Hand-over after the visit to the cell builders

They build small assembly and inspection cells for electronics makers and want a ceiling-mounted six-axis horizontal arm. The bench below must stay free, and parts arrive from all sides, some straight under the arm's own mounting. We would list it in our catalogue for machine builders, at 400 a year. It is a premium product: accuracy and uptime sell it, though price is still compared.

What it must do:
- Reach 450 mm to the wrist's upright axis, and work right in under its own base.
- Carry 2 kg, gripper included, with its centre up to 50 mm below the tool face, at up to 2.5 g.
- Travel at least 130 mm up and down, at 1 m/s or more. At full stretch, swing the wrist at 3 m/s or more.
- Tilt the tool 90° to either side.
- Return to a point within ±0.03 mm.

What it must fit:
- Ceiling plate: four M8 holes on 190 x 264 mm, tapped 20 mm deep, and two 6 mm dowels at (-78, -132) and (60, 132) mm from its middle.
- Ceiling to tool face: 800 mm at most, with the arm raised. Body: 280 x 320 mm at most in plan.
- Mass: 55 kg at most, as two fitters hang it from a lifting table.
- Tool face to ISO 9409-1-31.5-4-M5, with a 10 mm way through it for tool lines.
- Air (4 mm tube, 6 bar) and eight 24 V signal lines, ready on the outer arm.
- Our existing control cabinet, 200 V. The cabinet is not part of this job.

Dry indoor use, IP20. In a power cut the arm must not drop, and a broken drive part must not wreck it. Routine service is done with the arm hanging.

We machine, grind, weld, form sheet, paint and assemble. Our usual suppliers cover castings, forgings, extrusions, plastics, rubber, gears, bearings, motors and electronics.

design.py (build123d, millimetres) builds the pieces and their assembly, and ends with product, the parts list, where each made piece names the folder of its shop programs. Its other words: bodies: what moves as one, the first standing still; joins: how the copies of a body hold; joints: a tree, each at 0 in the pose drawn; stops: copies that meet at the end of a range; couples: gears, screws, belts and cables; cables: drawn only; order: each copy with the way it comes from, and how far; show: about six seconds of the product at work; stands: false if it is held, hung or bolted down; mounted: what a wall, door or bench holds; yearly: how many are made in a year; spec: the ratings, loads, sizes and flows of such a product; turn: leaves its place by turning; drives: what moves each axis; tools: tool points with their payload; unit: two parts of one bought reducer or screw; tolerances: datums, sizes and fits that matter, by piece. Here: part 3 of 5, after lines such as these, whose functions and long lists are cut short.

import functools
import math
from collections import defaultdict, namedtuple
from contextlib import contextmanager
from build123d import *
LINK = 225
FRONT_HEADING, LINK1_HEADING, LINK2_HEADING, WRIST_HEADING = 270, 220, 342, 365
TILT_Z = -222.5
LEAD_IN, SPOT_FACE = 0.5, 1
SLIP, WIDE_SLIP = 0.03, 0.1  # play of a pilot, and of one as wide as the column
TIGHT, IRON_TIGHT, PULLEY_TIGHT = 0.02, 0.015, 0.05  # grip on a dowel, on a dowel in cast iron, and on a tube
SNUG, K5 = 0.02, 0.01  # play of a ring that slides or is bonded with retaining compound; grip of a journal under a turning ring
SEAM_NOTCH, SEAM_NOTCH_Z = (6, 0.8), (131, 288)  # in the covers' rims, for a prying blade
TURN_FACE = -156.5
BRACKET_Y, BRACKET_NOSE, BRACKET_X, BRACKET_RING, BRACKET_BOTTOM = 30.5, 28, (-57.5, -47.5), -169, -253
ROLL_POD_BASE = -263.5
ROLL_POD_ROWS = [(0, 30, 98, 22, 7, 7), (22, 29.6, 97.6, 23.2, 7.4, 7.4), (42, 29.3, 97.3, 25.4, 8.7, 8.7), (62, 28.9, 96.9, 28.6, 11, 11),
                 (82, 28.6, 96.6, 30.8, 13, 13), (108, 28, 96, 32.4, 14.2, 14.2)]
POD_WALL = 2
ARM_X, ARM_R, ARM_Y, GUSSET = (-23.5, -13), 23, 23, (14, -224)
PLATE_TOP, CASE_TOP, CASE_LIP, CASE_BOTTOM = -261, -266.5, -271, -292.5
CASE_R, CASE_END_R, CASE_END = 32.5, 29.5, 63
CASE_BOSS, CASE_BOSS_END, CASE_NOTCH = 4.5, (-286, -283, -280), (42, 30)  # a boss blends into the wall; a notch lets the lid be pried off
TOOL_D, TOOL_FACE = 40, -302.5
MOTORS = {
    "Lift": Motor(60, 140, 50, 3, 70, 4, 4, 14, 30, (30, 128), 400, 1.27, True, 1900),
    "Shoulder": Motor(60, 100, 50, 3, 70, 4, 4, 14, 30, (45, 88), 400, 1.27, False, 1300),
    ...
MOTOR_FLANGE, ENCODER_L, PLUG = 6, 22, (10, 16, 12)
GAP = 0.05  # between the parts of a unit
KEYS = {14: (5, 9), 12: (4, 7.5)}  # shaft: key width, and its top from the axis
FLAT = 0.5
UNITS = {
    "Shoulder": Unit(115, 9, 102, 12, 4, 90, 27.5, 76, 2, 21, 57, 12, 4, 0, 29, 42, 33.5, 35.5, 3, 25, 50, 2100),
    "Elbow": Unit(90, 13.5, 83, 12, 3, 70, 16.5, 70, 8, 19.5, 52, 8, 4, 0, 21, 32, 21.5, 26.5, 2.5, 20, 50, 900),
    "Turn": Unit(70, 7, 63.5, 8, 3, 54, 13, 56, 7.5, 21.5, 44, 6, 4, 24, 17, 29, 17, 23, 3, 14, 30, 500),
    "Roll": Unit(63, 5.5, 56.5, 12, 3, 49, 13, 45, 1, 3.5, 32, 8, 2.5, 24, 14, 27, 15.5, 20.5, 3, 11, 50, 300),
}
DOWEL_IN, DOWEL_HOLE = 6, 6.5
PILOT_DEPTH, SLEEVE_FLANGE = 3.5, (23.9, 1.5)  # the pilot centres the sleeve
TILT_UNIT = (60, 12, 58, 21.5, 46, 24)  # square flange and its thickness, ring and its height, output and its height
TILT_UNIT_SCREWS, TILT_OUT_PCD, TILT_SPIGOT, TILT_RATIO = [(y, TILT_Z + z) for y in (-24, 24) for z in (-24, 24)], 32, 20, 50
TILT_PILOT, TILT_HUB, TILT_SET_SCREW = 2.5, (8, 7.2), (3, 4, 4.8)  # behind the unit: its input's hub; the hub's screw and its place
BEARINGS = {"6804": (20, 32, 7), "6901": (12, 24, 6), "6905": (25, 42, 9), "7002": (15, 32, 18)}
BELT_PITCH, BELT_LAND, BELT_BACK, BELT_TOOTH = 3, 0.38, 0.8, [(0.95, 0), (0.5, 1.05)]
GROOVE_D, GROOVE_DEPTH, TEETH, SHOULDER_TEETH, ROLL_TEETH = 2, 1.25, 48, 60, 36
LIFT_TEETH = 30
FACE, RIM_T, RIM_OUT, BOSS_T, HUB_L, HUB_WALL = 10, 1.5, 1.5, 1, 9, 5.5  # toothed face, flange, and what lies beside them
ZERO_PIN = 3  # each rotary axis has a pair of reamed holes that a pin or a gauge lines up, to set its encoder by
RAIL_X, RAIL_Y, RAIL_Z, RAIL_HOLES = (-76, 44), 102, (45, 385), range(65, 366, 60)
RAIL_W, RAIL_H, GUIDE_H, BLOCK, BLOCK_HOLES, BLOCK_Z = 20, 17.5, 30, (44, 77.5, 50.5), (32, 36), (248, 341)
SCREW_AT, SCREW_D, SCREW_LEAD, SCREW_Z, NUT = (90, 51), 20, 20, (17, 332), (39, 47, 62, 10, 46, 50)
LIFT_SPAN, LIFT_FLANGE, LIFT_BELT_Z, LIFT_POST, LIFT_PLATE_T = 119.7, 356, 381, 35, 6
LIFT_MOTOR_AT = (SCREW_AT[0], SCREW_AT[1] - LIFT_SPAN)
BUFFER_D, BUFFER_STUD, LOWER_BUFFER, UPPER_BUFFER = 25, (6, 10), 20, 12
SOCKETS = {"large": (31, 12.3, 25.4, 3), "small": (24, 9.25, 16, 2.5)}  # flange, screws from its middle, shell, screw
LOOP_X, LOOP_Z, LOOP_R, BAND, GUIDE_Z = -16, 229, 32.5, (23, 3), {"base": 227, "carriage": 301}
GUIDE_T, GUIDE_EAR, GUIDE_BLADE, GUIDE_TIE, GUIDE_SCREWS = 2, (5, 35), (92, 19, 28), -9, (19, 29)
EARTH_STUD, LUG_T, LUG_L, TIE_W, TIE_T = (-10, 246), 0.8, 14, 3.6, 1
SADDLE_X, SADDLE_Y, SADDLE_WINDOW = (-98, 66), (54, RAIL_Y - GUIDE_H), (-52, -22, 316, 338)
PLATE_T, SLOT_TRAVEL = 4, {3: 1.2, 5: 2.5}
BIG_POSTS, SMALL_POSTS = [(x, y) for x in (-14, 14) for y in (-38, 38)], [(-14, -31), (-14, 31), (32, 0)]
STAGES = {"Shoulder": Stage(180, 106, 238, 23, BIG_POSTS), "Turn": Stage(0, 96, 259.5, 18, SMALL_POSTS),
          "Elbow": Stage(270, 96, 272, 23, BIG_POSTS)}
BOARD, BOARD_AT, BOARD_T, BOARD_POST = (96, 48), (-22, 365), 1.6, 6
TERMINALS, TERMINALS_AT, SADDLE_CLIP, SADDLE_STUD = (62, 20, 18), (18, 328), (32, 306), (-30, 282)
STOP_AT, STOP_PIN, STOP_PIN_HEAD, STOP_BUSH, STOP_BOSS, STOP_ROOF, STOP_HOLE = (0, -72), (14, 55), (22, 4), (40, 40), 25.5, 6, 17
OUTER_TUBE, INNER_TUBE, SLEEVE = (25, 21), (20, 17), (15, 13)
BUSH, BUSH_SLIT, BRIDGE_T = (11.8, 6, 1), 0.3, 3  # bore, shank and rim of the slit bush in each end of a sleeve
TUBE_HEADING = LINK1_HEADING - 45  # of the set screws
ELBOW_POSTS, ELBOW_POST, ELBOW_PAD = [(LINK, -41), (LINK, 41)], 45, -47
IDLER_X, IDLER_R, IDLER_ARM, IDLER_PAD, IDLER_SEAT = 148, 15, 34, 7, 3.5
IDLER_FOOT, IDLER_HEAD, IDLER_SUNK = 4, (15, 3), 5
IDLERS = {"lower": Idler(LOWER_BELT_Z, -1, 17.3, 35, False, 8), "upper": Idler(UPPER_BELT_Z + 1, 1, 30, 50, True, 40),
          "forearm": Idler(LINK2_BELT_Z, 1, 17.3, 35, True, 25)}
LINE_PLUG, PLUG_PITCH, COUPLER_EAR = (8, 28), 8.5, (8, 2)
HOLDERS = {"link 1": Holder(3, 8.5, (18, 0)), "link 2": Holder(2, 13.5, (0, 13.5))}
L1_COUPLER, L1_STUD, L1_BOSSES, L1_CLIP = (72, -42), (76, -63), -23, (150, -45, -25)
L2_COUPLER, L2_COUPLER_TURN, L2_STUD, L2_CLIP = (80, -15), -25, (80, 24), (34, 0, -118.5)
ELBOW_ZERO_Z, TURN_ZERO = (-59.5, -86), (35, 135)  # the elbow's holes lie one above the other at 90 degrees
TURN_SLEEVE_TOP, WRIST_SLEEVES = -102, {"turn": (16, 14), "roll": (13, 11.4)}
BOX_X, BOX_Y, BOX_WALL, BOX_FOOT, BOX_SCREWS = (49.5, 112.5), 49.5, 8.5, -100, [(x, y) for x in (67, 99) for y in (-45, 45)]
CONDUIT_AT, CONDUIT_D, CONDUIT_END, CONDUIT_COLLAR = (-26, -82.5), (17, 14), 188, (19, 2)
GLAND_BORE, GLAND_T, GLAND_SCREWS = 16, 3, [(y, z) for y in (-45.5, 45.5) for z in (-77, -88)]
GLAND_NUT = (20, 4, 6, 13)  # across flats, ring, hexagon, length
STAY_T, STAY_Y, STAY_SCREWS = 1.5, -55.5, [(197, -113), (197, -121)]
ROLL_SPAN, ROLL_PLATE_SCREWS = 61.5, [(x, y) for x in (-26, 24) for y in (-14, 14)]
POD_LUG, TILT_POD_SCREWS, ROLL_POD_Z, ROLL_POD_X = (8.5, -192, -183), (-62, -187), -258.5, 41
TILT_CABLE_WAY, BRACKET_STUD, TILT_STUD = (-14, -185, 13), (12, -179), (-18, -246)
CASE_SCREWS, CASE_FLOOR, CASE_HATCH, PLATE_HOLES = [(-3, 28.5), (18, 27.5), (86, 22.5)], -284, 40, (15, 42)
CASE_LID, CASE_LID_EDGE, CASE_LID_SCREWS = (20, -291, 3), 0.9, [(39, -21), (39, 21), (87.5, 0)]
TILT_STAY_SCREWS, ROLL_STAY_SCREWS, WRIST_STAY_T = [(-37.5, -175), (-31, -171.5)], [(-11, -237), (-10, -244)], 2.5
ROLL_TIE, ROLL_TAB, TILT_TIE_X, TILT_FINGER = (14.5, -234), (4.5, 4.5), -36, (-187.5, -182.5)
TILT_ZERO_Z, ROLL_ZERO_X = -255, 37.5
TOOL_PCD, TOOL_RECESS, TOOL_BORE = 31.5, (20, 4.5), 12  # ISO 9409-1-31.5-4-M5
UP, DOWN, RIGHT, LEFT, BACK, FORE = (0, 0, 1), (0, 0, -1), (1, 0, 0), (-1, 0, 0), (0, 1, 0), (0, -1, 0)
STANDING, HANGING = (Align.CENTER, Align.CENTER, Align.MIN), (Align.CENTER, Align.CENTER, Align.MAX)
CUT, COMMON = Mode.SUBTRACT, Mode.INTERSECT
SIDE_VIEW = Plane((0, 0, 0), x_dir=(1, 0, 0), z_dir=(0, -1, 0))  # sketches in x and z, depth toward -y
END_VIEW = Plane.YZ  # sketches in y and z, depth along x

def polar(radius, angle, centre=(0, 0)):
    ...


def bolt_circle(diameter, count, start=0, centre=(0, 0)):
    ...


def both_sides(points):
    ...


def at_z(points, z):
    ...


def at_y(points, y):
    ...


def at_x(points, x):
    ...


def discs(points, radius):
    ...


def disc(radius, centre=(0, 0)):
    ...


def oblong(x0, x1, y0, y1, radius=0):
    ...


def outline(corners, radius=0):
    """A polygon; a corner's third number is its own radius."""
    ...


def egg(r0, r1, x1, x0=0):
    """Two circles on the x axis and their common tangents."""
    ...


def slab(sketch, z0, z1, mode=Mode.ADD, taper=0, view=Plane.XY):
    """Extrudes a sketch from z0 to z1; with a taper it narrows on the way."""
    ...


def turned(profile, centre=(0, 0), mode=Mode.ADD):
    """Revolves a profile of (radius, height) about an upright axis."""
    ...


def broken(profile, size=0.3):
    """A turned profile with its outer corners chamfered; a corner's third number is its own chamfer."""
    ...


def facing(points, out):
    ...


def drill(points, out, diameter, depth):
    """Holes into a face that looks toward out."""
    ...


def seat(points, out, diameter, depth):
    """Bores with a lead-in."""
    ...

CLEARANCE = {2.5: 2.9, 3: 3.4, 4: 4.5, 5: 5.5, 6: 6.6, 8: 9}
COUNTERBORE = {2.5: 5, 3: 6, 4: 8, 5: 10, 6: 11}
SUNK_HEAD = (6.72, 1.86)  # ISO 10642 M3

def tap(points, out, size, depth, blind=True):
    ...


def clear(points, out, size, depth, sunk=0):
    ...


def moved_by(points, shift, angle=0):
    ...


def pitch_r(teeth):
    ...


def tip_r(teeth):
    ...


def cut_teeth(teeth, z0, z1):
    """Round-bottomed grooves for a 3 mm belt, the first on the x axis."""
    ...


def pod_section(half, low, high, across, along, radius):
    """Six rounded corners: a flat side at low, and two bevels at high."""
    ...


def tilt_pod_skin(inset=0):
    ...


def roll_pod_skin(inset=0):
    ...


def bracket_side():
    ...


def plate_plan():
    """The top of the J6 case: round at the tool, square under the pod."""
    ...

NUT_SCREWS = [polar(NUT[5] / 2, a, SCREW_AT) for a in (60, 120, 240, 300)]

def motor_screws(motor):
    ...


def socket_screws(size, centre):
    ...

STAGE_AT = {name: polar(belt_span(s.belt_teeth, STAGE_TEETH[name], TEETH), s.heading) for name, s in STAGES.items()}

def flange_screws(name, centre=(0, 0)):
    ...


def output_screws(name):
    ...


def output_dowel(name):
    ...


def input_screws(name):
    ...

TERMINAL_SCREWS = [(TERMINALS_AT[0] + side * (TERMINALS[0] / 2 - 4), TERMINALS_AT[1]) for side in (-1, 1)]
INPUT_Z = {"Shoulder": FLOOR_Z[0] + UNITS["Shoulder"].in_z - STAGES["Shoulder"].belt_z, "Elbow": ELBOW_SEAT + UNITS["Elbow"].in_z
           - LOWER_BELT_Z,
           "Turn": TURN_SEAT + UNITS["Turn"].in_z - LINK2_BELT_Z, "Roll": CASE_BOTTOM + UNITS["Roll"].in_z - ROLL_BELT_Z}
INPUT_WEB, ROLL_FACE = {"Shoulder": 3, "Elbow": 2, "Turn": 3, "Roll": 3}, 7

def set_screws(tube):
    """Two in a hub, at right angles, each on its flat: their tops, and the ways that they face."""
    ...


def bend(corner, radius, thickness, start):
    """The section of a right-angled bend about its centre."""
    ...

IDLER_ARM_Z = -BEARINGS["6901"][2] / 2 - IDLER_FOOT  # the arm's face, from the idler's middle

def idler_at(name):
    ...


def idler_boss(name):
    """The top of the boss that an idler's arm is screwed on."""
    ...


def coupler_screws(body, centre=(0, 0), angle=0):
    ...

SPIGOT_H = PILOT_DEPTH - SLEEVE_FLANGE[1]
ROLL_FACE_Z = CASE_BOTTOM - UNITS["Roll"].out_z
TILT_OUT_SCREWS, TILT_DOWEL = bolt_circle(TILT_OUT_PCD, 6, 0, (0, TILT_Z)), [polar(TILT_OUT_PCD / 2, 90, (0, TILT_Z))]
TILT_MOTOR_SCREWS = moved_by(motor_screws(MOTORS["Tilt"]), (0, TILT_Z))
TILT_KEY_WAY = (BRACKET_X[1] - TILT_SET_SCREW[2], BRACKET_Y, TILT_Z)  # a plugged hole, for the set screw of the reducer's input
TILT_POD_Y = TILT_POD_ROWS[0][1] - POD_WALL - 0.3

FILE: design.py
ROLL_POD_Y, ROLL_POD_END = ROLL_POD_ROWS[0][1] - POD_WALL - 0.3, ROLL_POD_ROWS[0][2] - POD_WALL - 0.3


def bracket_shape():
    back, (reach, low, high) = BRACKET_X[0], POD_LUG
    with BuildPart() as bracket:
        slab(bracket_side(), -BRACKET_Y, BRACKET_Y, view=SIDE_VIEW)
        slab(disc(BRACKET_Y, (BRACKET_NOSE - BRACKET_Y, 0)) + oblong(back, BRACKET_NOSE - BRACKET_Y, -BRACKET_Y, BRACKET_Y), BRACKET_BOTTOM,
             TURN_FACE, COMMON)
        fillet(bracket.edges().filter_by(Axis.X).group_by(Axis.Z)[0], 7)
        slab(oblong(-5, 5, BRACKET_BOTTOM - 5, BRACKET_BOTTOM + 1), back + 1, back + 8, view=END_VIEW)  # lug of the home mark
        for side in (-1, 1):  # lugs of the pod
            slab(oblong(side * (TILT_POD_Y - 7), side * TILT_POD_Y, low, high), back - reach, back, view=END_VIEW)
        slab(disc((UNITS["Turn"].pilot - SLIP) / 2), TURN_FACE, TURN_FACE + SPIGOT_H)
    return bracket.part


def make_wrist_bracket():
    back, front = BRACKET_X
    with BuildPart() as bracket:
        add(bracket_shape())
        for side in (-1, 1):
            tap(at_y([TILT_POD_SCREWS], side * TILT_POD_Y), (0, side, 0), 3, 7, blind=False)
        seat([(0, 0, BRACKET_RING)], DOWN, WRIST_SLEEVES["turn"][1], 20)
        clear(at_z(output_screws("Turn"), BRACKET_RING - 12), DOWN, 4, 30, sunk=12)
        seat(at_z(output_dowel("Turn"), TURN_FACE), UP, 4 - TIGHT, DOWEL_IN)
        seat([(back, 0, TILT_Z)], LEFT, MOTORS["Tilt"].pilot + SLIP, front - back)
        tap(at_x(TILT_MOTOR_SCREWS, back), LEFT, 4, front - back, blind=False)
        tap(at_x(TILT_UNIT_SCREWS, back), LEFT, 4, front - back, blind=False)
        drill(at_z([polar(*TURN_ZERO)], TURN_FACE), UP, ZERO_PIN + TIGHT, 22)
        drill([(back, 0, TILT_ZERO_Z)], LEFT, ZERO_PIN + TIGHT, front - back)
        drill([(back, *TILT_CABLE_WAY[:2])], LEFT, TILT_CABLE_WAY[2], 36)
        tap(at_x([BRACKET_STUD], back), LEFT, 4, 6.5)
        tap(at_y(TILT_STAY_SCREWS, -BRACKET_Y), FORE, 3, 6)
        tap([TILT_KEY_WAY], BACK, 4, 7.5)
        drill([TILT_KEY_WAY], BACK, 3.3, BRACKET_Y)
    return bracket.part


def tilt_pod_moulding():
    with BuildPart() as pod:
        add(tilt_pod_skin())
        add(tilt_pod_skin(POD_WALL), mode=CUT)
    return pod.part


def make_tilt_pod():
    with BuildPart() as pod:
        add(tilt_pod_moulding())
        clear(at_y([TILT_POD_SCREWS], BRACKET_Y + 1), BACK, 3, 2 * BRACKET_Y + 2)
    return pod.part


ROLL_POD_SCREWS = [((ROLL_POD_X, -ROLL_POD_Y, ROLL_POD_Z), FORE), ((ROLL_POD_X, ROLL_POD_Y, ROLL_POD_Z), BACK),
                   ((ROLL_POD_END, 0, ROLL_POD_Z), RIGHT)]
ROLL_PLATE_HOLES = moved_by(ROLL_PLATE_SCREWS, (ROLL_SPAN, 0))
TIP_RELIEFS = discs(moved_by(motor_screws(MOTORS["Roll"]), (ROLL_SPAN, 0)), 3.8)
ROLL_CABLE_WAY = (-14, 7, -233)


def tilt_body_shape():
    (x0, x1), lug = ARM_X, ROLL_POD_Z + 4
    with BuildPart() as body:
        slab(plate_plan(), CASE_TOP, ROLL_POD_BASE)
        slab(plate_plan() & oblong(-LINK, ROLL_POD_ROWS[0][3] - 0.3, -LINK, LINK), ROLL_POD_BASE, PLATE_TOP)
        slab(pod_section(ROLL_POD_Y, ROLL_POD_END, ROLL_POD_ROWS[0][3] + POD_WALL + 1.3, 6, 6, 8.3).rotate(Axis.Z, -90), ROLL_POD_BASE,
             PLATE_TOP)
        slab(disc(ARM_R, (0, TILT_Z)) + oblong(-ARM_Y, ARM_Y, CASE_TOP, TILT_Z), x0, x1, view=END_VIEW)
        for side in (-1, 1):
            slab(outline([(x1, PLATE_TOP), (GUSSET[0], PLATE_TOP), (x1, GUSSET[1])]), side * (ARM_Y - 4), side * ARM_Y, view=SIDE_VIEW)
            slab(oblong(ROLL_POD_X - 5, ROLL_POD_X + 5, side * (ROLL_POD_Y - 5), side * ROLL_POD_Y), PLATE_TOP, lug)
        slab(oblong(ROLL_POD_END - 4.5, ROLL_POD_END, -5, 5), PLATE_TOP, lug)
    return body.part


def make_tilt_body():
    x0, x1 = ARM_X
    with BuildPart() as body:
        add(tilt_body_shape())
        for point, out in ROLL_POD_SCREWS:
            tap([point], out, 3, 5, blind=False)
        seat([(x0, 0, TILT_Z)], LEFT, TILT_SPIGOT + SLIP, x1 - x0)
        clear(at_x(TILT_OUT_SCREWS, x1), RIGHT, 3, x1 - x0, sunk=3.5)
        drill(at_x(TILT_DOWEL, x0), LEFT, 3 - TIGHT, x1 - x0)
        drill([(x0, 0, TILT_ZERO_Z)], LEFT, ZERO_PIN + TIGHT, x1 - x0)
        tap(at_y(ROLL_STAY_SCREWS, -ARM_Y), FORE, 3, 4, blind=False)
        tap(at_y([TILT_STUD], ARM_Y), BACK, 4, 6.5)
        drill([(0, 0, PLATE_TOP)], UP, PLATE_HOLES[0], 6)
        drill([(ROLL_SPAN, 0, PLATE_TOP)], UP, PLATE_HOLES[1], 6)
        slab(TIP_RELIEFS, CASE_TOP, PLATE_TOP, CUT)
        tap(at_z(ROLL_PLATE_HOLES, PLATE_TOP), UP, 3, 6, blind=False)
        clear(at_z(both_sides(CASE_SCREWS[:2]), PLATE_TOP), UP, 3, 6)
        clear(at_z(both_sides(CASE_SCREWS[2:]), PLATE_TOP), UP, 3, 6, sunk=3.2)
    return body.part


def roll_pod_moulding():
    with BuildPart() as pod:
        add(roll_pod_skin())
        add(roll_pod_skin(POD_WALL), mode=CUT)
        y0, y1, top = ROLL_CABLE_WAY
        slab(outline([(y0 - 1, ROLL_POD_BASE - 1), (y1 + 1, ROLL_POD_BASE - 1), (y1, top, 4), (y0, top, 4)]), 0, ROLL_POD_X, CUT,
             view=END_VIEW)
    return pod.part


def make_roll_pod():
    with BuildPart() as pod:
        add(roll_pod_moulding())
        for point, out in ROLL_POD_SCREWS:
            clear([tuple(Vector(point) + Vector(out) * 3)], out, 3, 5)
    return pod.part


def make_roll_case():
    plan, (tail, root, nose) = egg(CASE_R, CASE_END_R, CASE_END), CASE_BOSS_END
    wall, crest = CASE_END_R - 0.1, math.dist(CASE_SCREWS[2], (CASE_END, 0)) + CASE_BOSS + 0.1
    with BuildSketch() as bossed:
        add(plan + discs(both_sides(CASE_SCREWS[2:]), CASE_BOSS))
        fillet([v for v in bossed.vertices() if v.X > CASE_END + 5], 3)
    with BuildPart() as case:
        slab(bossed.sketch, tail, CASE_LIP)
        turned([(0, tail), (wall, tail), (wall, root, 2.5), (crest, nose, 4), (crest, CASE_LIP), (0, CASE_LIP)], (CASE_END, 0), COMMON)
        slab(plan, CASE_BOTTOM, CASE_LIP)
        slab(plate_plan(), CASE_LIP, CASE_TOP)
        slab(oblong(0, LINK, -LINK, LINK) - disc(CASE_R + 0.5), CASE_BOTTOM, CASE_LID[1], CUT)
        drill(at_z(both_sides([CASE_NOTCH]), CASE_LID[1]), DOWN, *SEAM_NOTCH)
        slab(egg(25, 22, ROLL_SPAN), CASE_FLOOR, CASE_TOP, CUT)
        seat([(0, 0, CASE_BOTTOM)], DOWN, UNITS["Roll"].body + SLIP, 10)
        drill([(ROLL_SPAN, 0, CASE_FLOOR)], UP, CASE_HATCH, 10)
        tap(at_z(flange_screws("Roll"), CASE_BOTTOM), DOWN, 3, 6)
        tap(at_z(both_sides(CASE_SCREWS), CASE_TOP), UP, 3, 8)
        tap(at_z(CASE_LID_SCREWS, CASE_LID[1]), DOWN, 3, 6)
        drill([(ROLL_ZERO_X, 0, CASE_LID[1])], DOWN, ZERO_PIN + TIGHT, 5)  # for a gauge on the flange's dowel
        drill([(0, -CASE_R, CASE_FLOOR - 3.5)], FORE, COUNTERBORE[4], 0.5)
        tap([(0, -CASE_R, CASE_FLOOR - 3.5)], FORE, 4, 9, blind=False)
    return case.part

def make_roll_case_lid():
    with BuildSketch() as plan:
        add((egg(CASE_R - 0.3, CASE_END_R - 0.3, CASE_END) & oblong(CASE_LID[0], LINK, -LINK, LINK)) - disc(CASE_R + 1))
        fillet([v for v in plan.vertices() if v.X < CASE_LID[0] + 1], 1)
    with BuildPart() as lid:
        slab(plan.sketch, 0, CASE_LID[2])
        chamfer(lid.faces().sort_by(Axis.Z)[0].edges(), CASE_LID_EDGE)
        clear([(ROLL_ZERO_X, 0, 0)], DOWN, ZERO_PIN, CASE_LID[2])
        with Locations(*facing(at_z(CASE_LID_SCREWS, 0), DOWN)):
            CounterSinkHole(CLEARANCE[3] / 2, SUNK_HEAD[0] / 2, CASE_LID[2], 90)
    return lid.part


def tool_flange_profile():
    spigot, (recess, depth) = (UNITS["Roll"].pilot - SLIP) / 2, TOOL_RECESS
    return broken([(recess / 2, TOOL_FACE), (TOOL_D / 2, TOOL_FACE), (TOOL_D / 2, ROLL_FACE_Z), (spigot, ROLL_FACE_Z),
                   (spigot, ROLL_FACE_Z + SPIGOT_H), (TOOL_BORE / 2, ROLL_FACE_Z + SPIGOT_H),
                   (TOOL_BORE / 2, TOOL_FACE + depth), (recess / 2, TOOL_FACE + depth)], LEAD_IN)


def make_tool_flange():
    thickness = ROLL_FACE_Z - TOOL_FACE
    with BuildPart() as flange:
        turned(tool_flange_profile())
        tap(at_z(bolt_circle(TOOL_PCD, 4, 45), TOOL_FACE), DOWN, 5, thickness, blind=False)  # ISO 9409-1
        drill([(TOOL_PCD / 2, 0, TOOL_FACE)], DOWN, 5 + TIGHT, thickness)
        clear(at_z(output_screws("Roll"), TOOL_FACE), DOWN, 2.5, thickness, sunk=3.2)  # they leave 1.2 beside the tool's threads
        drill(at_z(output_dowel("Roll"), TOOL_FACE), DOWN, 3 - TIGHT, thickness)
    return flange.part


def make_tilt_stay():
    low, high = TILT_FINGER
    with BuildPart() as stay:
        slab(outline([(-43, -173.5), (-29, -165.5), (-25, -173), (-30, low), (-41, low, 1), (-41, high, 1), (-33, high, 1),
                      (-33, high + 3, 1), (-40, high + 3)], 2) - discs(TILT_STAY_SCREWS, CLEARANCE[3] / 2), 0, WRIST_STAY_T)
    return stay.part


ROLL_BEND = (ROLL_TIE[0] - 0.5, -WRIST_STAY_T)  # its centre


def roll_stay_leaves():
    """The leaf on the arm, and the tab that reaches across, with a slot for its tie."""
    (end, root), z, (half, beyond) = ROLL_BEND, ROLL_TIE[1], ROLL_TAB
    leaf = outline([(-15.5, z + half), (end, z + half, 0), (end, z - half, 0), (-1, z - half, 1), (9, -252, 1), (end - 0.5, -252, 1),
                    (end - 0.5, -257, 1), (6, -257), (-5.5, -243, 0.8), (-5.5, -248.5), (-15.5, -248.5)], 2)
    tab = outline([(z - half, root), (z + half, root), (z + half, -ARM_Y - beyond, 1), (z - half, -ARM_Y - beyond, 1)])
    slot = oblong(z - TIE_W / 2 - 0.2, z + TIE_W / 2 + 0.2, beyond - ARM_Y, beyond - ARM_Y + WRIST_STAY_T, 0.3)
    return leaf - discs(ROLL_STAY_SCREWS, CLEARANCE[3] / 2), tab - slot


def make_roll_stay():
    (leaf, tab), z, half = roll_stay_leaves(), ROLL_TIE[1], ROLL_TAB[0]
    with BuildPart() as stay:
        slab(leaf, 0, WRIST_STAY_T)
        slab(bend(ROLL_BEND, WRIST_STAY_T, WRIST_STAY_T, 0), -z - half, -z + half, view=SIDE_VIEW)
        slab(tab, ROLL_BEND[0] + WRIST_STAY_T, ROLL_BEND[0] + 2 * WRIST_STAY_T, view=END_VIEW)
    return stay.part


# ================================================================ bought: fasteners
CAP_HEAD = {2.5: 4.5, 3: 5.5, 4: 7, 5: 8.5, 6: 10, 8: 13}
HEX_KEY = {2.5: 2, 3: 2.5, 4: 3, 5: 4, 6: 5, 8: 6}
BUTTON_HEAD, PAN_HEAD = {3: (5.7, 1.65, 2), 4: (7.6, 2.2, 2.5), 5: (9.5, 2.75, 3)}, (5.5, 2.4)
WASHERS = {5: (5.3, 10, 1), 8: (8.4, 16, 1.6)}
DIAMOND = (3.96, 0.9, 3.2)  # a diamond pin's head: diameter, lands, width across the relieved sides
STUD_L, POSTS = {3: 6, 4: 6, 5: 7}, {"Board post": (3, BOARD_POST), "Elbow post": (4, ELBOW_POST), "Lift post": (5, LIFT_POST)}


def hexagon(across):
    with BuildSketch() as sketch:
        RegularPolygon(across / 2, 6, major_radius=False)
    return sketch.sketch


def headed(size, length, head, key, depth):
    """A shank with a chamfered end, under a head that has a hexagon socket."""
    top = head[-1][1]
    with BuildPart() as screw:
        turned([(0, -length), (0.38 * size, -length), (size / 2, 0.12 * size - length), *head, (0, top)])
        slab(hexagon(key), top, top - depth, CUT)
    return screw.part


def make_cap_screw(size, length):
    r = CAP_HEAD[size] / 2
    return headed(size, length, [(size / 2, 0), (r, 0), (r, 0.9 * size), (r - 0.1 * size, size)], HEX_KEY[size], 0.55 * size)


def make_button_screw(size, length):
    d, h, key = BUTTON_HEAD[size]
    return headed(size, length, [(size / 2, 0), (d / 2, 0), (d / 2, 0.15 * h), (0.45 * d, 0.42 * h), (0.35 * d, 0.75 * h), (0.23 * d, h)],
                  key, 0.6 * h)


def make_sunk_screw(length):
    d, h = SUNK_HEAD
    return headed(3, length, [(1.5, -h), (d / 2, 0)], 2, 1.3)


def make_tapping_screw():
    d, h = PAN_HEAD
    return headed(2.9, 13, [(1.45, 0), (d / 2, 0), (d / 2, 0.45 * h), (0.3 * d, h)], 2, 1.3)


def make_set_screw(size, length):
    return headed(size, length, [(size / 2, 0)], size / 2, 2)


def make_dowel(size, length):
    with BuildPart() as pin:
        turned(broken([(0, 0), (size / 2, 0), (size / 2, length), (0, length)], size / 10))
    return pin.part


def make_diamond_pin(size, length):
    """Its lower half is the shank; its head bears along y only, on two lands."""
    head, land, width = DIAMOND
    with BuildPart() as pin:
        turned(broken([(0, 0), (size / 2, 0), (size / 2, length / 2, 0), (head / 2, length / 2, 0), (head / 2, length), (0, length)], size / 10))
        for side in (-1, 1):
            slab(outline([(side * x, y) for x, y in ((land / 2, -size / 2), (width / 2, 0), (land / 2, size / 2), (size, size / 2),
                                                     (size, -size / 2))]), length / 2, length, CUT)
    return pin.part


def make_washer(size):
    bore, outside, thickness = WASHERS[size]
    with BuildPart() as washer:
        slab(disc(outside / 2) - disc(bore / 2), 0, thickness)
    return washer.part


def make_standoff(size, length):
    with BuildPart() as post:
        slab(hexagon({3: 5.5, 4: 7, 5: 8}[size]), 0, length)
        slab(disc(size / 2), 0, -STUD_L[size])
        drill([(0, 0, length)], UP, size, min(10, length - 1))
    return post.part


def make_buffer(height):
    size, length = BUFFER_STUD
    with BuildPart() as buffer:
        turned(broken([(0, -length), (size / 2, -length), (size / 2, 0), (BUFFER_D / 2, 0, 0), (BUFFER_D / 2, height, 1), (0, height)]))
    return buffer.part


def make_stop_pin():
    (d, length), (head, height) = STOP_PIN, STOP_PIN_HEAD
    with BuildPart() as pin:
        turned(broken([(0, -length), (d / 2, -length), (d / 2, 0), (head / 2, 0, 0), (head / 2, height), (0, height)], LEAD_IN))
    return pin.part


def make_stop_bush():
    with BuildPart() as bush:
        slab(disc(STOP_BUSH[0] / 2 + 0.1) - disc(STOP_PIN[0] / 2 - 0.1), 0, STOP_BUSH[1])
    return bush.part


# ================================================================ bought: bearings and guides
def ring_sizes(name):
    bore, outer, width = BEARINGS[name]
    return bore / 2, round(bore + 0.317 * (outer - bore), 1) / 2, (outer - 0.3 * (outer - bore)) / 2, outer / 2, width


def ball_track(land, width, grow):
    """Where the balls run in the inner ring, and so hold the outer one."""
    return [(land + grow, width / 2 + 1 - grow), (land - 0.5 + grow, width / 2 + 1 - grow), (land - 0.5 + grow, width / 2 - 1 + grow),
            (land + grow, width / 2 - 1 + grow)]


def make_inner_ring(name):
    bore, land, _, _, width = ring_sizes(name)
    with BuildPart() as ring:
        turned([(land, 0), (bore, 0), (bore, width), (land, width), *ball_track(land, width, 0)])
    return ring.part


def make_outer_ring(name):
    _, land, seal, outer, width = ring_sizes(name)
    with BuildPart() as ring:
        turned([(land + GAP, 0.3), (seal, 0.3), (seal, 0), (outer, 0), (outer, width), (seal, width), (seal, width - 0.3),
                (land + GAP, width - 0.3), *ball_track(land, width, GAP)])
    return ring.part


def rail_section(grow=0):
    half = [(RAIL_W / 2, 0), (RAIL_W / 2, -6), (7.3, -8), (7.3, -11), (RAIL_W / 2, -13), (RAIL_W / 2, 1.5 - RAIL_H),
            (RAIL_W / 2 - 1.5, -RAIL_H)]
    half = [(x + grow, y - grow * (y == -RAIL_H)) for x, y in half]
    return outline(half + [(-x, y) for x, y in half[::-1]])


RAIL_GRIP, BLOCK_TAP = 9, 6
BLOCK_TAPS = [(i * BLOCK_HOLES[0] / 2, -GUIDE_H, k * BLOCK_HOLES[1] / 2) for i in (-1, 1) for k in (-1, 1)]


def make_rail():
    with BuildPart() as rail:
        slab(rail_section(), *RAIL_Z)
        for diameter, depth in ((6, RAIL_H), (9.5, RAIL_H - RAIL_GRIP)):
            drill([(0, -RAIL_H, z) for z in RAIL_HOLES], FORE, diameter, depth)
    return rail.part


def make_guide_block():
    width, length, steel = BLOCK
    with BuildPart() as block:
        slab(oblong(-width / 2, width / 2, -4.6, -GUIDE_H), -steel / 2, steel / 2)
        slab(oblong(0.5 - width / 2, width / 2 - 0.5, -5, 0.7 - GUIDE_H, 2), -length / 2, length / 2)
        slab(rail_section(GAP), -length / 2, length / 2, CUT)
        drill(BLOCK_TAPS, FORE, 5, BLOCK_TAP)
    return block.part


LOCK_NUT, DRIVE_END = (25, 8), (12, 360, 390)


def keyed(shaft, z0, z1):
    """The key of a shaft, or the flat of a thin one; both face along x."""
    if shaft in KEYS:
        width, top = KEYS[shaft]
        slab(oblong(0, top, -width / 2, width / 2), z0, z1)
    else:
        slab(oblong(shaft / 2 - FLAT, shaft, -shaft, shaft), z0, z1, CUT)


def make_ball_screw():
    (low, high), (journal, _, width), fixed, (end, start, tip) = SCREW_Z, BEARINGS["6901"], BEARINGS["7002"][0], DRIVE_END
    journal += K5
    with BuildPart() as screw:
        turned(broken([(0, low - width), (journal / 2, low - width), (journal / 2, low), (SCREW_D / 2, low), (SCREW_D / 2, high),
                       (fixed / 2, high), (fixed / 2, start), (end / 2, start), (end / 2, tip), (0, tip)]))
        keyed(end, start + 2, tip - 2)
    return screw.part


def make_ball_nut():
    body, length, flange, thickness, flats, _ = NUT
    with BuildPart() as nut:
        slab(disc(flange / 2) & oblong(-flats / 2, flats / 2, -flange, flange), 0, thickness)
        slab(disc(body / 2), thickness, length)
        drill([(0, 0, length)], UP, SCREW_D + 2 * GAP, length)
        clear(at_z(moved_by(NUT_SCREWS, [-c for c in SCREW_AT]), thickness), UP, 5, thickness)
    return nut.part


def make_lock_nut():
    d, h = LOCK_NUT
    with BuildPart() as nut:
        slab(disc(d / 2) - disc(BEARINGS["7002"][0] / 2), 0, h)
        with PolarLocations(d / 2, 4):
            Box(4, 4, h, align=STANDING, mode=CUT)
    return nut.part


# ================================================================ bought: motors and reducers
# A motor's flange lies on z = 0, its shaft points down and its plugs toward -x.
def rotor_profile(motor, grow=0):
    shaft, drum, end = motor.shaft / 2 + grow, 0.22 * motor.square + grow, motor.length - ENCODER_L - 8
    return [(0, -motor.shaft_l), (shaft, -motor.shaft_l), (shaft, 10 - grow), (drum, 10 - grow), (drum, end + grow), (0, end + grow)]


def make_stator(name):
    motor = MOTORS[name]
    half, (out, wide, long) = motor.square / 2, PLUG
    with BuildPart() as stator:
        slab(oblong(-half, half, -half, half, 3), 0, MOTOR_FLANGE)
        slab(oblong(-half, half, -half, half) - discs(bolt_circle(motor.pcd + 6, 4, 45), CAP_HEAD[motor.screw] / 2 + 4), MOTOR_FLANGE,
             motor.length - ENCODER_L)
        slab(disc(half - 2), motor.length - ENCODER_L, motor.length)
        slab(disc(motor.pilot / 2), -motor.pilot_h, 0)
        for z in motor.plugs:
            slab(oblong(-half - out, 4 - half, -wide / 2, wide / 2, 1.5), z - long / 2, z + long / 2)
        clear(at_z(motor_screws(motor), MOTOR_FLANGE), UP, motor.screw, MOTOR_FLANGE)
        turned(rotor_profile(motor, GAP), mode=CUT)
    return stator.part


def make_rotor(name):
    motor = MOTORS[name]
    with BuildPart() as rotor:
        turned(rotor_profile(motor))
        keyed(motor.shaft, -motor.shaft_l, -motor.pilot_h - 0.5 - 3 * (motor.shaft in KEYS))
    return rotor.part


# A hollow unit's seat lies on z = 0, with its output below and its input above.
OUT_TAP, IN_TAP = {2.5: 6, 3: 6, 4: 10}, 7


def unit_core(unit):
    """Radius and top of the output inside the housing, and the band where its roller bearing runs."""
    return min(unit.out_d, unit.body - 4) / 2, unit.depth - 5, unit.depth - 9, unit.depth - 7


def unit_nose(unit):
    return -unit.out_z + (PILOT_DEPTH + 1.5 if unit.pilot else 3)


def make_unit_housing(name):
    unit = UNITS[name]
    core, _, low, high = unit_core(unit)
    mouth, step = max(unit.out_d, TOOL_D) / 2 + 0.3, -min(unit.out_from - 0.3, unit.flange)
    face = [(mouth, -unit.flange), (mouth, step), (core + GAP, step)] if step > -unit.flange else [(core + GAP, step)]
    with BuildPart() as housing:
        turned(broken([(unit.in_d / 2 + GAP, unit.depth), (unit.body / 2, unit.depth), (unit.body / 2, 0), (unit.od / 2, 0),
                       (unit.od / 2, -unit.flange), *[(*p, 0) for p in face],
                       (core + GAP, low + GAP), (core - 1 + GAP, low + GAP, 0), (core - 1 + GAP, high - GAP, 0), (core + GAP, high - GAP),
                       (core + GAP, unit.depth - 2.5), (unit.in_d / 2 + GAP, unit.depth - 2.5, 0)]))
        clear(at_z(flange_screws(name), 0), UP, unit.screw, unit.flange)
    return housing.part


def make_unit_output(name):
    unit = UNITS[name]
    (core, top, low, high), face, bore = unit_core(unit), -unit.out_z, unit.in_d / 2 + GAP
    inside = [(bore, unit_nose(unit)), (unit.bore / 2, unit_nose(unit)), (unit.bore / 2, face + PILOT_DEPTH),
              (unit.pilot / 2, face + PILOT_DEPTH), (unit.pilot / 2, face)] if unit.pilot else [(bore, face)]
    step = [(unit.out_d / 2, -unit.out_from), (core, -unit.out_from)] if unit.out_d / 2 > core else []
    with BuildPart() as output:
        turned([*inside, (unit.out_d / 2 - 0.3, face), (unit.out_d / 2, face + 0.3), *step, (core, low), (core - 1, low), (core - 1, high),
                (core, high), (core, top), (bore, top)])
        drill(at_z(output_screws(name), face), DOWN, unit.out_screw, OUT_TAP[unit.out_screw])
        drill(at_z(output_dowel(name), face), DOWN, math.ceil(unit.out_screw) + TIGHT, DOWEL_HOLE)
    return output.part


def make_unit_input(name):
    unit = UNITS[name]
    (core, top, _, _), bore, shaft, nose = unit_core(unit), unit.bore / 2, unit.in_d / 2, unit_nose(unit) + 0.5
    with BuildPart() as generator:
        turned([(bore, nose), (shaft, nose), (shaft, top + GAP), (core - 1, top + GAP), (core - 1, unit.depth - 2.5 - GAP),
                (shaft, unit.depth - 2.5 - GAP), (shaft, unit.in_z), (bore, unit.in_z)])
        drill(at_z(input_screws(name), unit.in_z), UP, unit.in_screw, IN_TAP)
    return generator.part


# The tilt unit's back lies on z = 0, with its output above.
TILT_CORNERS, TILT_TAPS = moved_by(TILT_UNIT_SCREWS, (0, -TILT_Z)), moved_by(TILT_OUT_SCREWS, (0, -TILT_Z))


def tilt_output_profile(grow=0):
    r, face = TILT_UNIT[4] / 2 + grow, TILT_UNIT[5]
    return [(0, 17 - grow), (11 - grow, 17 - grow), (11 - grow, 5 - grow), (r + 2, 5 - grow), (r + 2, 15 + grow), (r, 15 + grow), (r, face),
            (TILT_SPIGOT / 2, face), (TILT_SPIGOT / 2, face + 2), (0, face + 2)]


def tilt_input_profile(grow=0):
    hub, end = TILT_HUB
    return [(0, -end), (hub + grow, -end), (hub + grow, 6), (11 - 2 * GAP + grow, 6), (11 - 2 * GAP + grow, 17 - 2 * GAP + grow),
            (0, 17 - 2 * GAP + grow)]


def make_tilt_housing():
    square, thickness, ring, height, *_ = TILT_UNIT
    with BuildPart() as housing:
        slab(oblong(-square / 2, square / 2, -square / 2, square / 2, 4), 0, thickness)
        turned(broken([(0, -TILT_PILOT), (MOTORS["Tilt"].pilot / 2, -TILT_PILOT), (MOTORS["Tilt"].pilot / 2, 1), (ring / 2, 1),
                       (ring / 2, height - 5, 0), (ring / 2 - 1, height - 5), (ring / 2 - 1, height), (0, height)]))
        turned(tilt_output_profile(GAP), mode=CUT)
        turned(tilt_input_profile(GAP), mode=CUT)
        clear(at_z(TILT_CORNERS, 0), DOWN, 4, thickness)
    return housing.part


def make_tilt_output():
    face = TILT_UNIT[5]
    with BuildPart() as output:
        turned(tilt_output_profile())
        drill(at_z(TILT_TAPS, face), UP, 3, OUT_TAP[3])
        drill(at_z(moved_by(TILT_DOWEL, (0, -TILT_Z)), face), UP, 3 + TIGHT, DOWEL_HOLE)
    return output.part


TILT_HUB_SCREW = (MOTORS["Tilt"].shaft / 2 - FLAT + TILT_SET_SCREW[1], 0, -TILT_SET_SCREW[2])  # its top; its tip bears on the flat


def make_tilt_input():
    with BuildPart() as generator:
        turned(tilt_input_profile())
        slab(disc((MOTORS["Tilt"].shaft + TIGHT) / 2), -TILT_HUB[1], 16, CUT)
        drill([(TILT_HUB[0], *TILT_HUB_SCREW[1:])], RIGHT, TILT_SET_SCREW[0], TILT_HUB[0])
    return generator.part


# ================================================================ bought: belts and motor pulleys
PULLEY_HUB, PULLEY_RIM, PULLEY_SPARE = 7.5, 1.2, 1.3
# Teeth, bore, belt and flanges. The pulleys of lift and roll motor enter their belts end first, and have no flange there
MOTOR_PULLEYS = {"Screw pulley": (TEETH, 12, 15, 2), "Lift motor pulley": (LIFT_TEETH, 14, 15, 1), "Motor pulley": (TEETH, 14, 9, 2),
                 "Turn motor pulley": (TEETH, 8, 9, 2), "Roll motor pulley": (ROLL_TEETH, 8, 6, 1)}


def pulley_screw(shaft, width):
    """The top of a motor pulley's set screw."""
    return (KEYS[shaft][1] if shaft in KEYS else shaft / 2 - FLAT) + 5, 0, (width + PULLEY_SPARE + PULLEY_HUB) / 2 + PULLEY_RIM


def make_motor_pulley(teeth, shaft, width, flanges):
    """The belt runs at z = 0 and the hub stands above it."""
    tip, face, bore, (hub, _, screw_z) = tip_r(teeth), (width + PULLEY_SPARE) / 2, (shaft + TIGHT) / 2, pulley_screw(shaft, width)
    rim, end = face + PULLEY_RIM, face + PULLEY_RIM + PULLEY_HUB
    nose = [(bore, -rim), (tip + RIM_OUT, -rim), (tip + RIM_OUT, -face)] if flanges == 2 else [(bore, -face)]
    with BuildPart() as pulley:
        turned([*nose, (tip, -face), (tip, face), (tip + RIM_OUT, face), (tip + RIM_OUT, rim), (hub, rim), (hub, end), (bore, end)])
        cut_teeth(teeth, -face, face)
        if shaft in KEYS:
            wide, top = KEYS[shaft]
            slab(oblong(0, top + 0.2, -(wide + TIGHT) / 2, (wide + TIGHT) / 2), -rim, end, CUT)
        drill([(hub, 0, screw_z)], RIGHT, 4, 6)
    return pulley.part


class Belt:
    """A toothed belt round a pulley at the origin, whose first groove stands at spin, a pulley on the x axis, and an idler on its back."""

    def __init__(self, teeth, first, second, span, width, spin=0, idler=None):
        self.teeth, self.width, self.legs, self.length = teeth, width, [], 0
        wheels = [(Vector(0, 0), pitch_r(first)), (Vector(span, 0), pitch_r(second))] + ([(Vector(idler), -IDLER_R - BELT_BACK)]
            if idler else [])
        pairs = list(zip(wheels, [*wheels[1:], wheels[0]]))
        headings = [math.atan2((b - a).Y, (b - a).X) - math.asin((rb - ra) / (b - a).length) for (a, ra), (b, rb) in pairs]
        for ((a, ra), (b, rb)), before, after in zip(pairs, [headings[-1], *headings], headings):
            wrap = abs(ra) * (math.copysign(1, ra) * (after - before) % math.tau)
            self.legs.append((self.length, a, ra, before, wrap))
            self.length += wrap + math.sqrt((b - a).length ** 2 - (rb - ra) ** 2)
        self.pitch = self.length / teeth
        self.phase = (math.radians(spin + 90) - headings[-1]) * wheels[0][1] % BELT_PITCH
        start, _, radius, heading, wrap = self.legs[1]
        tooth = self.phase + round((start + wrap / 2 - self.phase) / self.pitch) * self.pitch
        self.second_spin = (math.degrees(heading + (tooth - start) / radius) - 90) % (360 / second)  # of the second pulley, in mesh

    def point(self, along, out):
        start, centre, radius, heading, wrap = [leg for leg in self.legs if leg[0] <= along % self.length][-1]
        along = along % self.length - start
        heading, run = heading + min(along, wrap) / radius, max(along - wrap, 0)
        return centre + Vector(math.sin(heading), -math.cos(heading)) * (radius + out) + Vector(math.cos(heading), math.sin(heading)) * run


def make_belt(belt):
    tooth = [(-u, depth) for u, depth in BELT_TOOTH] + BELT_TOOTH[::-1]
    with BuildPart() as part:
        with BuildSketch():
            with BuildLine():
                for (start, *_, wrap), following in zip(belt.legs, [*belt.legs[1:], belt.legs[0]]):
                    ThreePointArc(*[belt.point(start + wrap * k / 2, BELT_BACK) for k in range(3)])
                    Line(belt.point(start + wrap, BELT_BACK), belt.point(following[0], BELT_BACK))
            make_face()
            Polygon(*[belt.point(belt.phase + k * belt.pitch + u, -BELT_LAND - depth) for k in range(belt.teeth) for u, depth in tooth],
                    align=None, mode=CUT)
        extrude(amount=belt.width / 2, both=True)
    return part.part


BELTS = {
    "Lift": Belt(119, TEETH, LIFT_TEETH, LIFT_SPAN, 15),
    "Shoulder": Belt(STAGES["Shoulder"].belt_teeth, SHOULDER_TEETH, TEETH, -STAGE_AT["Shoulder"][0], 9),
    "Tube": Belt(STAGES["Turn"].belt_teeth, TEETH, TEETH, STAGE_AT["Turn"][0], 9, TUBE_HEADING),
    "Link": Belt(199, TEETH, TEETH, LINK, 9, idler=idler_at("forearm")),
    "Upper": Belt(201, TEETH, TEETH, LINK, 6, idler=idler_at("upper")),
    "Roll": Belt(77, ROLL_TEETH, ROLL_TEETH, ROLL_SPAN, 6),
}


# ================================================================ bought: electrics and air
SOCKET_FLANGE, SOCKET_OUT, SOCKET_IN, TERMINAL_FOOT = 2.5, 11, 9, 4


def make_socket(size):
    flange, _, shell, screw = SOCKETS[size]
    with BuildPart() as socket:
        slab(oblong(-flange / 2, flange / 2, -flange / 2, flange / 2, 2.5), 0, SOCKET_FLANGE)
        slab(disc(shell / 2), -SOCKET_IN, SOCKET_OUT)
        slab(disc(shell / 2 - 1.5) - oblong(-1, 1, shell / 2 - 3, shell), SOCKET_FLANGE + 1, SOCKET_OUT, CUT)  # with its key
        clear(at_z(socket_screws(size, (0, 0)), SOCKET_FLANGE), UP, screw, SOCKET_FLANGE)
    return socket.part


def make_socket_cap():
    r = SOCKETS["small"][2] / 2
    with BuildPart() as cap:
        slab(disc(r + 2), SOCKET_FLANGE + 0.5, SOCKET_OUT)
        slab(egg(2.5, r + 2, 0, -12.5), SOCKET_OUT, SOCKET_OUT + 2)
        drill([(0, 0, SOCKET_OUT)], UP, 2 * r, SOCKET_OUT)
    return cap.part


def make_air_union():
    with BuildPart() as union:
        slab(hexagon(11), 0, 4)
        turned([(0, -12), (3.2, -12), (3.2, -8), (4, -8), (4, 10), (0, 10)])
        drill([(0, 0, 10)], UP, 4.1, 22)
    return union.part


def make_release_button():
    with BuildPart() as button:
        turned([(0, -12), (3.2, -12), (3.2, -8), (4, -8), (4, 0), (5.5, 0), (5.5, 2.5), (3, 2.5), (3, 5), (0, 5)])
    return button.part


def clip_axis(clip):
    return clip.d / 2 + clip.band


def make_clip(clip):
    """Its ear lies on z = 0, with the screw at the origin; the cables run along y."""
    axis = (clip.ear, clip_axis(clip))
    with BuildPart() as band:
        slab(disc(axis[1], axis) + oblong(clip.ear - clip.end, clip.ear, 0, 2 * clip.band) - disc(clip.d / 2, axis), -clip.width / 2,
             clip.width / 2, view=SIDE_VIEW)
        clear([(0, 0, 2 * clip.band)], UP, clip.screw, 2 * clip.band)
    return band.part


def coupler_ways(body):
    """The axes of the plugs in a coupler, across and up."""
    count, row, _ = HOLDERS[body]
    return [(PLUG_PITCH * (k - (count - 1) / 2), z) for k in range(count) for z in (row, row + PLUG_PITCH)]


def make_coupler(body):
    """A holder with ears, and the mated plugs and sockets that are clipped in it."""
    (d, length), (ear, thickness), ways = LINE_PLUG, COUPLER_EAR, coupler_ways(body)
    half, top, x, y = [c + d / 2 + 0.8 for c in ways[-1]] + [c + ear / 2 for c in HOLDERS[body].screw]
    with BuildPart() as coupler:
        slab(oblong(-length / 4, length / 4, -half, half, 1), 0, top)
        slab(discs(ways, d / 2), -length / 2, length / 2, view=END_VIEW)
        slab(oblong(-x, x, -y, y, 2), 0, thickness)
        clear(at_z(coupler_screws(body), thickness), UP, 3, thickness)
    return coupler.part


def make_sleeve_bush():
    """Its rim lies on z = 0; two ribs grip the sleeve. It opens at its slit, to go round the threaded lines."""
    (bore, shank, rim), (outer, inner) = BUSH, SLEEVE
    ribs = [(inner / 2 + grip, z + step) for z in (1 - shank, 3.5 - shank)
            for grip, step in ((-0.1, 0), (2 * TIGHT, 1), (2 * TIGHT, 1.5), (-0.1, 1.5))]
    with BuildPart() as bush:
        turned([(bore / 2, -shank), (inner / 2 - 0.1, -shank), *ribs, (inner / 2 - 0.1, 0), (outer / 2, 0), (outer / 2, rim, 0.4),
                (bore / 2, rim, 0.9)])
        slab(oblong(0, outer, -BUSH_SLIT / 2, BUSH_SLIT / 2), -shank, rim, CUT)
    return bush.part


def make_earth_lug():
    with BuildPart() as lug:
        slab(disc(4) + oblong(-2, 2, 0, 8) - disc(2.15), 0, LUG_T)
        slab(disc(2, (0, 2)), -LUG_L, -LUG_L / 2, view=SIDE_VIEW)
    return lug.part


def make_terminal_block():
    length, width, height = TERMINALS
    with BuildPart() as block:
        slab(oblong(-length / 2, length / 2, -width / 2, width / 2, 2), 0, TERMINAL_FOOT)
        slab(oblong(8 - length / 2, length / 2 - 8, -width / 2, width / 2), TERMINAL_FOOT, height)
        clear(at_z(moved_by(TERMINAL_SCREWS, [-c for c in TERMINALS_AT]), TERMINAL_FOOT), UP, 3, TERMINAL_FOOT)
    return block.part


def make_conduit():
    """Corrugated, from the collar that the gland plate holds; its nose lines the hole in the box."""
    (outer, inner), (collar, thickness), length = CONDUIT_D, CONDUIT_COLLAR, CONDUIT_END - BOX_X[1]
    ribs = [(r, z + step) for z in range(16, int(length) - 14, 6)
            for r, step in ((outer / 2, 0), (outer / 2 - 0.8, 0.8), (outer / 2 - 0.8, 1.7), (outer / 2, 2.5))]
    with BuildPart() as conduit:
        turned([(inner / 2, -7), (GLAND_BORE / 2 - 0.1, -7), (GLAND_BORE / 2 - 0.1, -thickness), (collar / 2, -thickness), (collar / 2, 0),
                (outer / 2, 0), *ribs, (outer / 2, length), (inner / 2, length)])
    return conduit.part


def make_gland_nut():
    flats, ring, body, length = GLAND_NUT
    with BuildPart() as nut:
        turned(broken([(0, 0), (flats / 2 - 0.2, 0), (flats / 2 - 0.2, length, 1), (0, length)]))
        with BuildSketch(Plane.XY.offset(ring)):
            RegularPolygon(flats / 2, 6, major_radius=False)
        extrude(amount=body)
        slab(disc(CONDUIT_D[0] / 2), 0, length, CUT)
    return nut.part


def cable_tie(bundle, head):
    with BuildPart() as tie:
        slab(offset(bundle, TIE_T) + oblong(head[0] - 2.5, head[0] + 2.5, head[1] - 2.5, head[1] + 2.5, 0.6) - bundle, -TIE_W / 2,
             TIE_W / 2)
    return tie.part


def make_conduit_tie():
    r = CONDUIT_D[0] / 2
    return cable_tie(disc(r) + outline([(-5, -r - STAY_T), (5, -r - STAY_T), polar(r, -30), polar(r, 210)]), polar(r + 2.5, 150))


def make_stay_tie(width, reach):
    """Round a stay, which lies along y = 0 or x = 0, and its cables."""
    return cable_tie(oblong(0, width, 0, reach), (width + 2.5, reach / 2))


# ================================================================ where every copy sits, in the order of assembly
# Set screws, and all screws that carry a joint or a drive, go in with medium thread locker.
COPIES, BODIES, JOINS, ORDER = defaultdict(list), defaultdict(list), [], []
FLIP = Rot(180, 0, 0)
HUB_UP = Rot(0, 0, 90) * FLIP  # keeps both set screws on their flats

BASE = Pos(0, 0, -TOOL_FACE)
ARM1 = BASE * Rot(0, 0, LINK1_HEADING)
ARM2 = ARM1 * Pos(LINK, 0) * Rot(0, 0, LINK2_HEADING - LINK1_HEADING)
ELBOW, TURN = ARM1 * Pos(LINK, 0), ARM2 * Pos(LINK, 0)
WRIST = TURN * Rot(0, 0, WRIST_HEADING - LINK2_HEADING)
FRONT = BASE * Rot(0, 0, 180)
MOTOR_AT = {name: BASE * Pos(*STAGE_AT[name], stage.belt_z + stage.rise) * Rot(0, 0, stage.heading) for name, stage in STAGES.items()}
MOTOR_AT["Lift"] = BASE * Pos(*LIFT_MOTOR_AT, LIFT_FLANGE) * FLIP
MOTOR_AT["Tilt"] = WRIST * Plane((BRACKET_X[0], 0, TILT_Z), x_dir=DOWN, z_dir=LEFT).location
MOTOR_AT["Roll"] = WRIST * Pos(ROLL_SPAN, 0, PLATE_TOP + PLATE_T)
SADDLE_FACE = BASE * SIDE_VIEW.offset(-SADDLE_Y[0]).location
COUPLERS = {"link 1": ARM1 * Pos(*L1_COUPLER, L1_BOSSES) * FLIP, "link 2": ARM2 * Pos(*L2_COUPLER, BOX_FOOT) * Rot(0, 0, L2_COUPLER_TURN)}
GUIDES = {body: BASE * Plane((LOOP_X + side * (LOOP_R + GUIDE_T), y, GUIDE_Z[body]), x_dir=DOWN, z_dir=(0, -side, 0)).location
          for body, side, y in (("base", 1, RAIL_Y), ("carriage", -1, SADDLE_Y[1]))}
# Each earth screw, and the ways that its lugs point: that of the wire which arrives, and that of the wire which goes on
STUDS = {"base": (BASE * SIDE_VIEW.offset(-RAIL_Y).location * Pos(*EARTH_STUD), (25, -25)),
         "carriage": (SADDLE_FACE * Pos(*SADDLE_STUD), (25, -25)), "link 1": (ARM1 * Pos(*L1_STUD, L1_BOSSES) * FLIP, (90, -90)),
         "link 2": (ARM2 * Pos(*L2_STUD, BOX_FOOT), (90, -120)),
         "wrist": (WRIST * Plane((BRACKET_X[0], *BRACKET_STUD), x_dir=BACK, z_dir=LEFT).location, (55, 95)),
         "tilt body": (WRIST * Plane(*at_y([TILT_STUD], ARM_Y), x_dir=UP, z_dir=BACK).location, (0,))}
LUGS = {body: [stud * Pos(0, 0, k * LUG_T) * Rot(0, 0, turn) for k, turn in enumerate(turns)] for body, (stud, turns) in STUDS.items()}
benches = [ORDER]


def spot(frame, point):
    return [round(c, 3) for c in (frame * Pos(*point)).position]


def way(frame, direction):
    return [round(c, 5) for c in (frame * Pos(*direction)).position - frame.position]


def on(frame, points, out=UP):
    return [frame * place for place in facing(points, out)]


def lying(frame, view, depth):
    """Places a flat piece that is drawn in a view's coordinates."""
    return frame * view.offset(depth).location


def place(name, body, places):
    """Notes copies of a piece, and gives their names."""
    names = []
    for location in places if isinstance(places, list) else [places]:
        COPIES[name].append(location)
        names.append(f"{name}-{len(COPIES[name])}")
    BODIES[body] += names
    return names


def put(names, *moves):
    """A step of assembly; the moves lead from the copies' place outward."""
    if len(moves) > 1:
        benches[-1].append({"put": names, "path": [list(move) for move in moves]})
    elif moves:
        length = Vector(moves[0]).length
        benches[-1].append({"put": names, "from": [round(c / length, 5) for c in moves[0]], "travel": round(length)})
    else:
        benches[-1].append({"put": names})
    return names


def fit(name, body, places, *moves):
    return put(place(name, body, places), *moves)


def up(travel):
    return 0, 0, travel


def drive_in(name, body, places, travel, *onward):
    """Fasteners, which come in along their own axes."""
    return fit(name, body, places, way(places[0], up(travel)), *onward)


def screws(kind, size, length, body, frame, points, out, *onward):
    return drive_in(f"{kind} M{size}x{length}", body, on(frame, points, out), length + 2, *onward)


def cap_screws(*where):
    return screws("Cap screw", *where)


def bright_screws(*where):
    return screws("Bright screw", *where)


def washered(size, length, body, frame, points, out, *onward):
    washer = WASHERS[size][2]
    drive_in(f"Washer M{size}", body, on(frame, points, out), 3, *onward)
    cap_screws(size, length, body, frame, [Vector(p) + Vector(out) * washer for p in points], out, *onward)


def dowels(size, length, body, frame, points, out, depth, into):
    places = [p * Pos(0, 0, -depth) for p in on(frame, points, out)]
    JOINS.extend([pin, into, "press"] for pin in drive_in(f"Dowel {size}x{length}", body, places, depth + 2))


def bearing(name, location, inner, outer, *moves):
    """inner and outer: the body of each ring and, unless it is clamped or slides, its mate and their join. The glue is retaining compound."""
    rings = [place(f"Bearing {name} {ring}", body, location)[0] for ring, (body, *_) in (("inner", inner), ("outer", outer))]
    JOINS.extend([ring, *join] for ring, (_, *join) in zip(rings, (inner, outer)) if join)
    put(rings, *moves)


@contextmanager
def bench(name, *moves):
    """What is built aside, and goes in as one."""
    benches.append([])
    yield
    steps = benches.pop()
    benches[-1].append({"group": name, "steps": steps})
    put(["@" + name], *moves)


def wind(name, body, location):
    # A belt is endless: it is laid slack on its first pulley, before what closes its loop, and slipped on the second when that is in.
    benches[-1].append({"put": place(f"{name} belt", body, location), "in_place": "wound"})

def tie(name, body, location, *around):
    names = place(name, body, location)
    benches[-1].append({"put": names, "in_place": "tied"})
    JOINS.extend([*names, copy, "tie"] for copy in around)


def fit_motor(name, body, flange, spin, *moves):
    put(place(f"{name} stator", body, flange) + place(f"{name} rotor", f"{name.lower()} rotor", flange * Rot(0, 0, spin)), *moves)


def fit_motor_pulley(name, body, location, shaft, width):
    fit(name, body, location, way(location, up(-35)))
    screws("Set screw", 4, 5, body, location, [pulley_screw(shaft, width)], RIGHT)


def build_motor(name, body, plate, plate_at, rise, pulley, belt, spin, thickness=PLATE_T):
    """A motor on its plate, with its pulley."""
    motor, flange = MOTORS[name], MOTOR_AT[name]
    fit(plate, body, plate_at)
    fit_motor(name, body, flange, spin, way(flange, up(motor.shaft_l + 5)))
    cap_screws(motor.screw, MOTOR_FLANGE + thickness, body, flange, at_z(motor_screws(motor), MOTOR_FLANGE), UP)
    fit_motor_pulley(pulley, f"{name.lower()} rotor", flange * Pos(0, 0, -rise) * Rot(0, 0, spin), motor.shaft, belt.width)


def fit_unit(name, body, driven, seat_at, output_at, spin, *moves):
    """A reducer with its flange screws."""
    unit = UNITS[name]
    put(place(f"{name} reducer", body, seat_at) + place(f"{name} output", driven, output_at)
        + place(f"{name} input", f"{name.lower()} input", seat_at * Rot(0, 0, spin)), *moves)
    z, out = (0, UP) if name == "Turn" else (-unit.flange, DOWN)
    screws("Bright screw" if name in ("Elbow", "Roll") else "Cap screw", unit.screw,
           {"Shoulder": 16, "Elbow": 20, "Turn": 14, "Roll": 10}[name], body, seat_at, at_z(flange_screws(name), z), out)


def fit_driven(piece, body, frame, name, face):
    """The piece that a reducer drives. A pilot centres it; the diamond pin only clocks it, so its lands stand square to the radius."""
    (x, y), driven = output_dowel(name)[0], fit(piece, body, frame)
    at = frame * Plane((x, y, face - DOWEL_IN), x_dir=(x, y, 0), z_dir=UP).location
    JOINS.append([*drive_in("Diamond pin", body, [at], DOWEL_IN + 4), *driven, "press"])


def fit_input_pulley(name, location):
    body = f"{name.lower()} input"
    fit(f"{name} pulley", body, location, up(25))
    cap_screws(UNITS[name].in_screw, 8, body, location, at_z(input_screws(name), INPUT_Z[name] + INPUT_WEB[name]), UP)


def fit_clamped_pulley(name, body, location, tube, travel):
    fit(name, body, location, up(travel))
    for point, out in set_screws(tube):
        screws("Set screw", 4, 6, body, location, [point], out)


def fit_stage(name):
    """The motor is lowered into its belt 6 nearer than it runs, so that its pulley's flange passes; then it is drawn out and screwed."""
    stage, kind = STAGES[name], "Shoulder" if name == "Shoulder" else "Tube"
    plate, pulley = ("Turn motor plate", "Turn motor pulley") if stage.posts is SMALL_POSTS else ("Motor plate", "Motor pulley")
    wind(kind, "carriage", BASE * Pos(0, 0, stage.belt_z) * Rot(0, 0, stage.heading))
    with bench(f"{name.lower()} motor", way(MOTOR_AT[name], (-6, 0, 0)), up(30), way(MOTOR_AT[name], (150, 0, 0))):
        build_motor(name, "carriage", plate, MOTOR_AT[name] * Pos(0, 0, -PLATE_T), stage.rise, pulley, BELTS[kind], BELTS[kind].second_spin)
    washered(5, 12, "carriage", MOTOR_AT[name], at_z(stage.posts, 0), UP)


def fit_idler(name, body, frame, bottom):
    (z, side, _, swing, hangs, length), (x, y, _), width = IDLERS[name], idler_boss(name), BEARINGS["6901"][2]
    centre, wheel = frame * Pos(*idler_at(name), z), f"{name} idler"
    stud = centre * Rot(0, 0, side * swing) * Rot(180 * hangs, 0, 0)
    with bench(wheel, up(45)):
        fit("Idler arm", body, stud * Pos(0, 0, IDLER_ARM_Z - PLATE_T))
        drive_in("Idler spacer", body, [stud * Pos(0, 0, IDLER_ARM_Z)], 5)
        with bench(wheel + " wheel", way(stud, up(15))):
            bearing("6901", centre * Pos(0, 0, -width / 2), (body,), (wheel, *fit("Idler", wheel, centre * FLIP), "glue"), up(-15))
        drive_in("Idler stud", body, [stud], 15)
        cap_screws(4, 12, body, stud, [(0, 0, width / 2 + IDLER_HEAD[1] - IDLER_SUNK)], UP)
    screws("Button screw", 5, length, body, frame, [(x, y, bottom + IDLER_SEAT)], DOWN)


def fit_lugs(body):
    """The earth wires' rings, on a screw of their own and on bare metal."""
    for location in LUGS[body]:
        drive_in("Earth lug", body, [location], 5)
    cap_screws(4, 6, body, LUGS[body][-1], [(0, 0, LUG_T)], UP)


def fit_coupler(name, body):
    drive_in(name, body, [COUPLERS[body]], 35)
    cap_screws(3, 6, body, COUPLERS[body], at_z(coupler_screws(body), COUPLER_EAR[1]), UP)
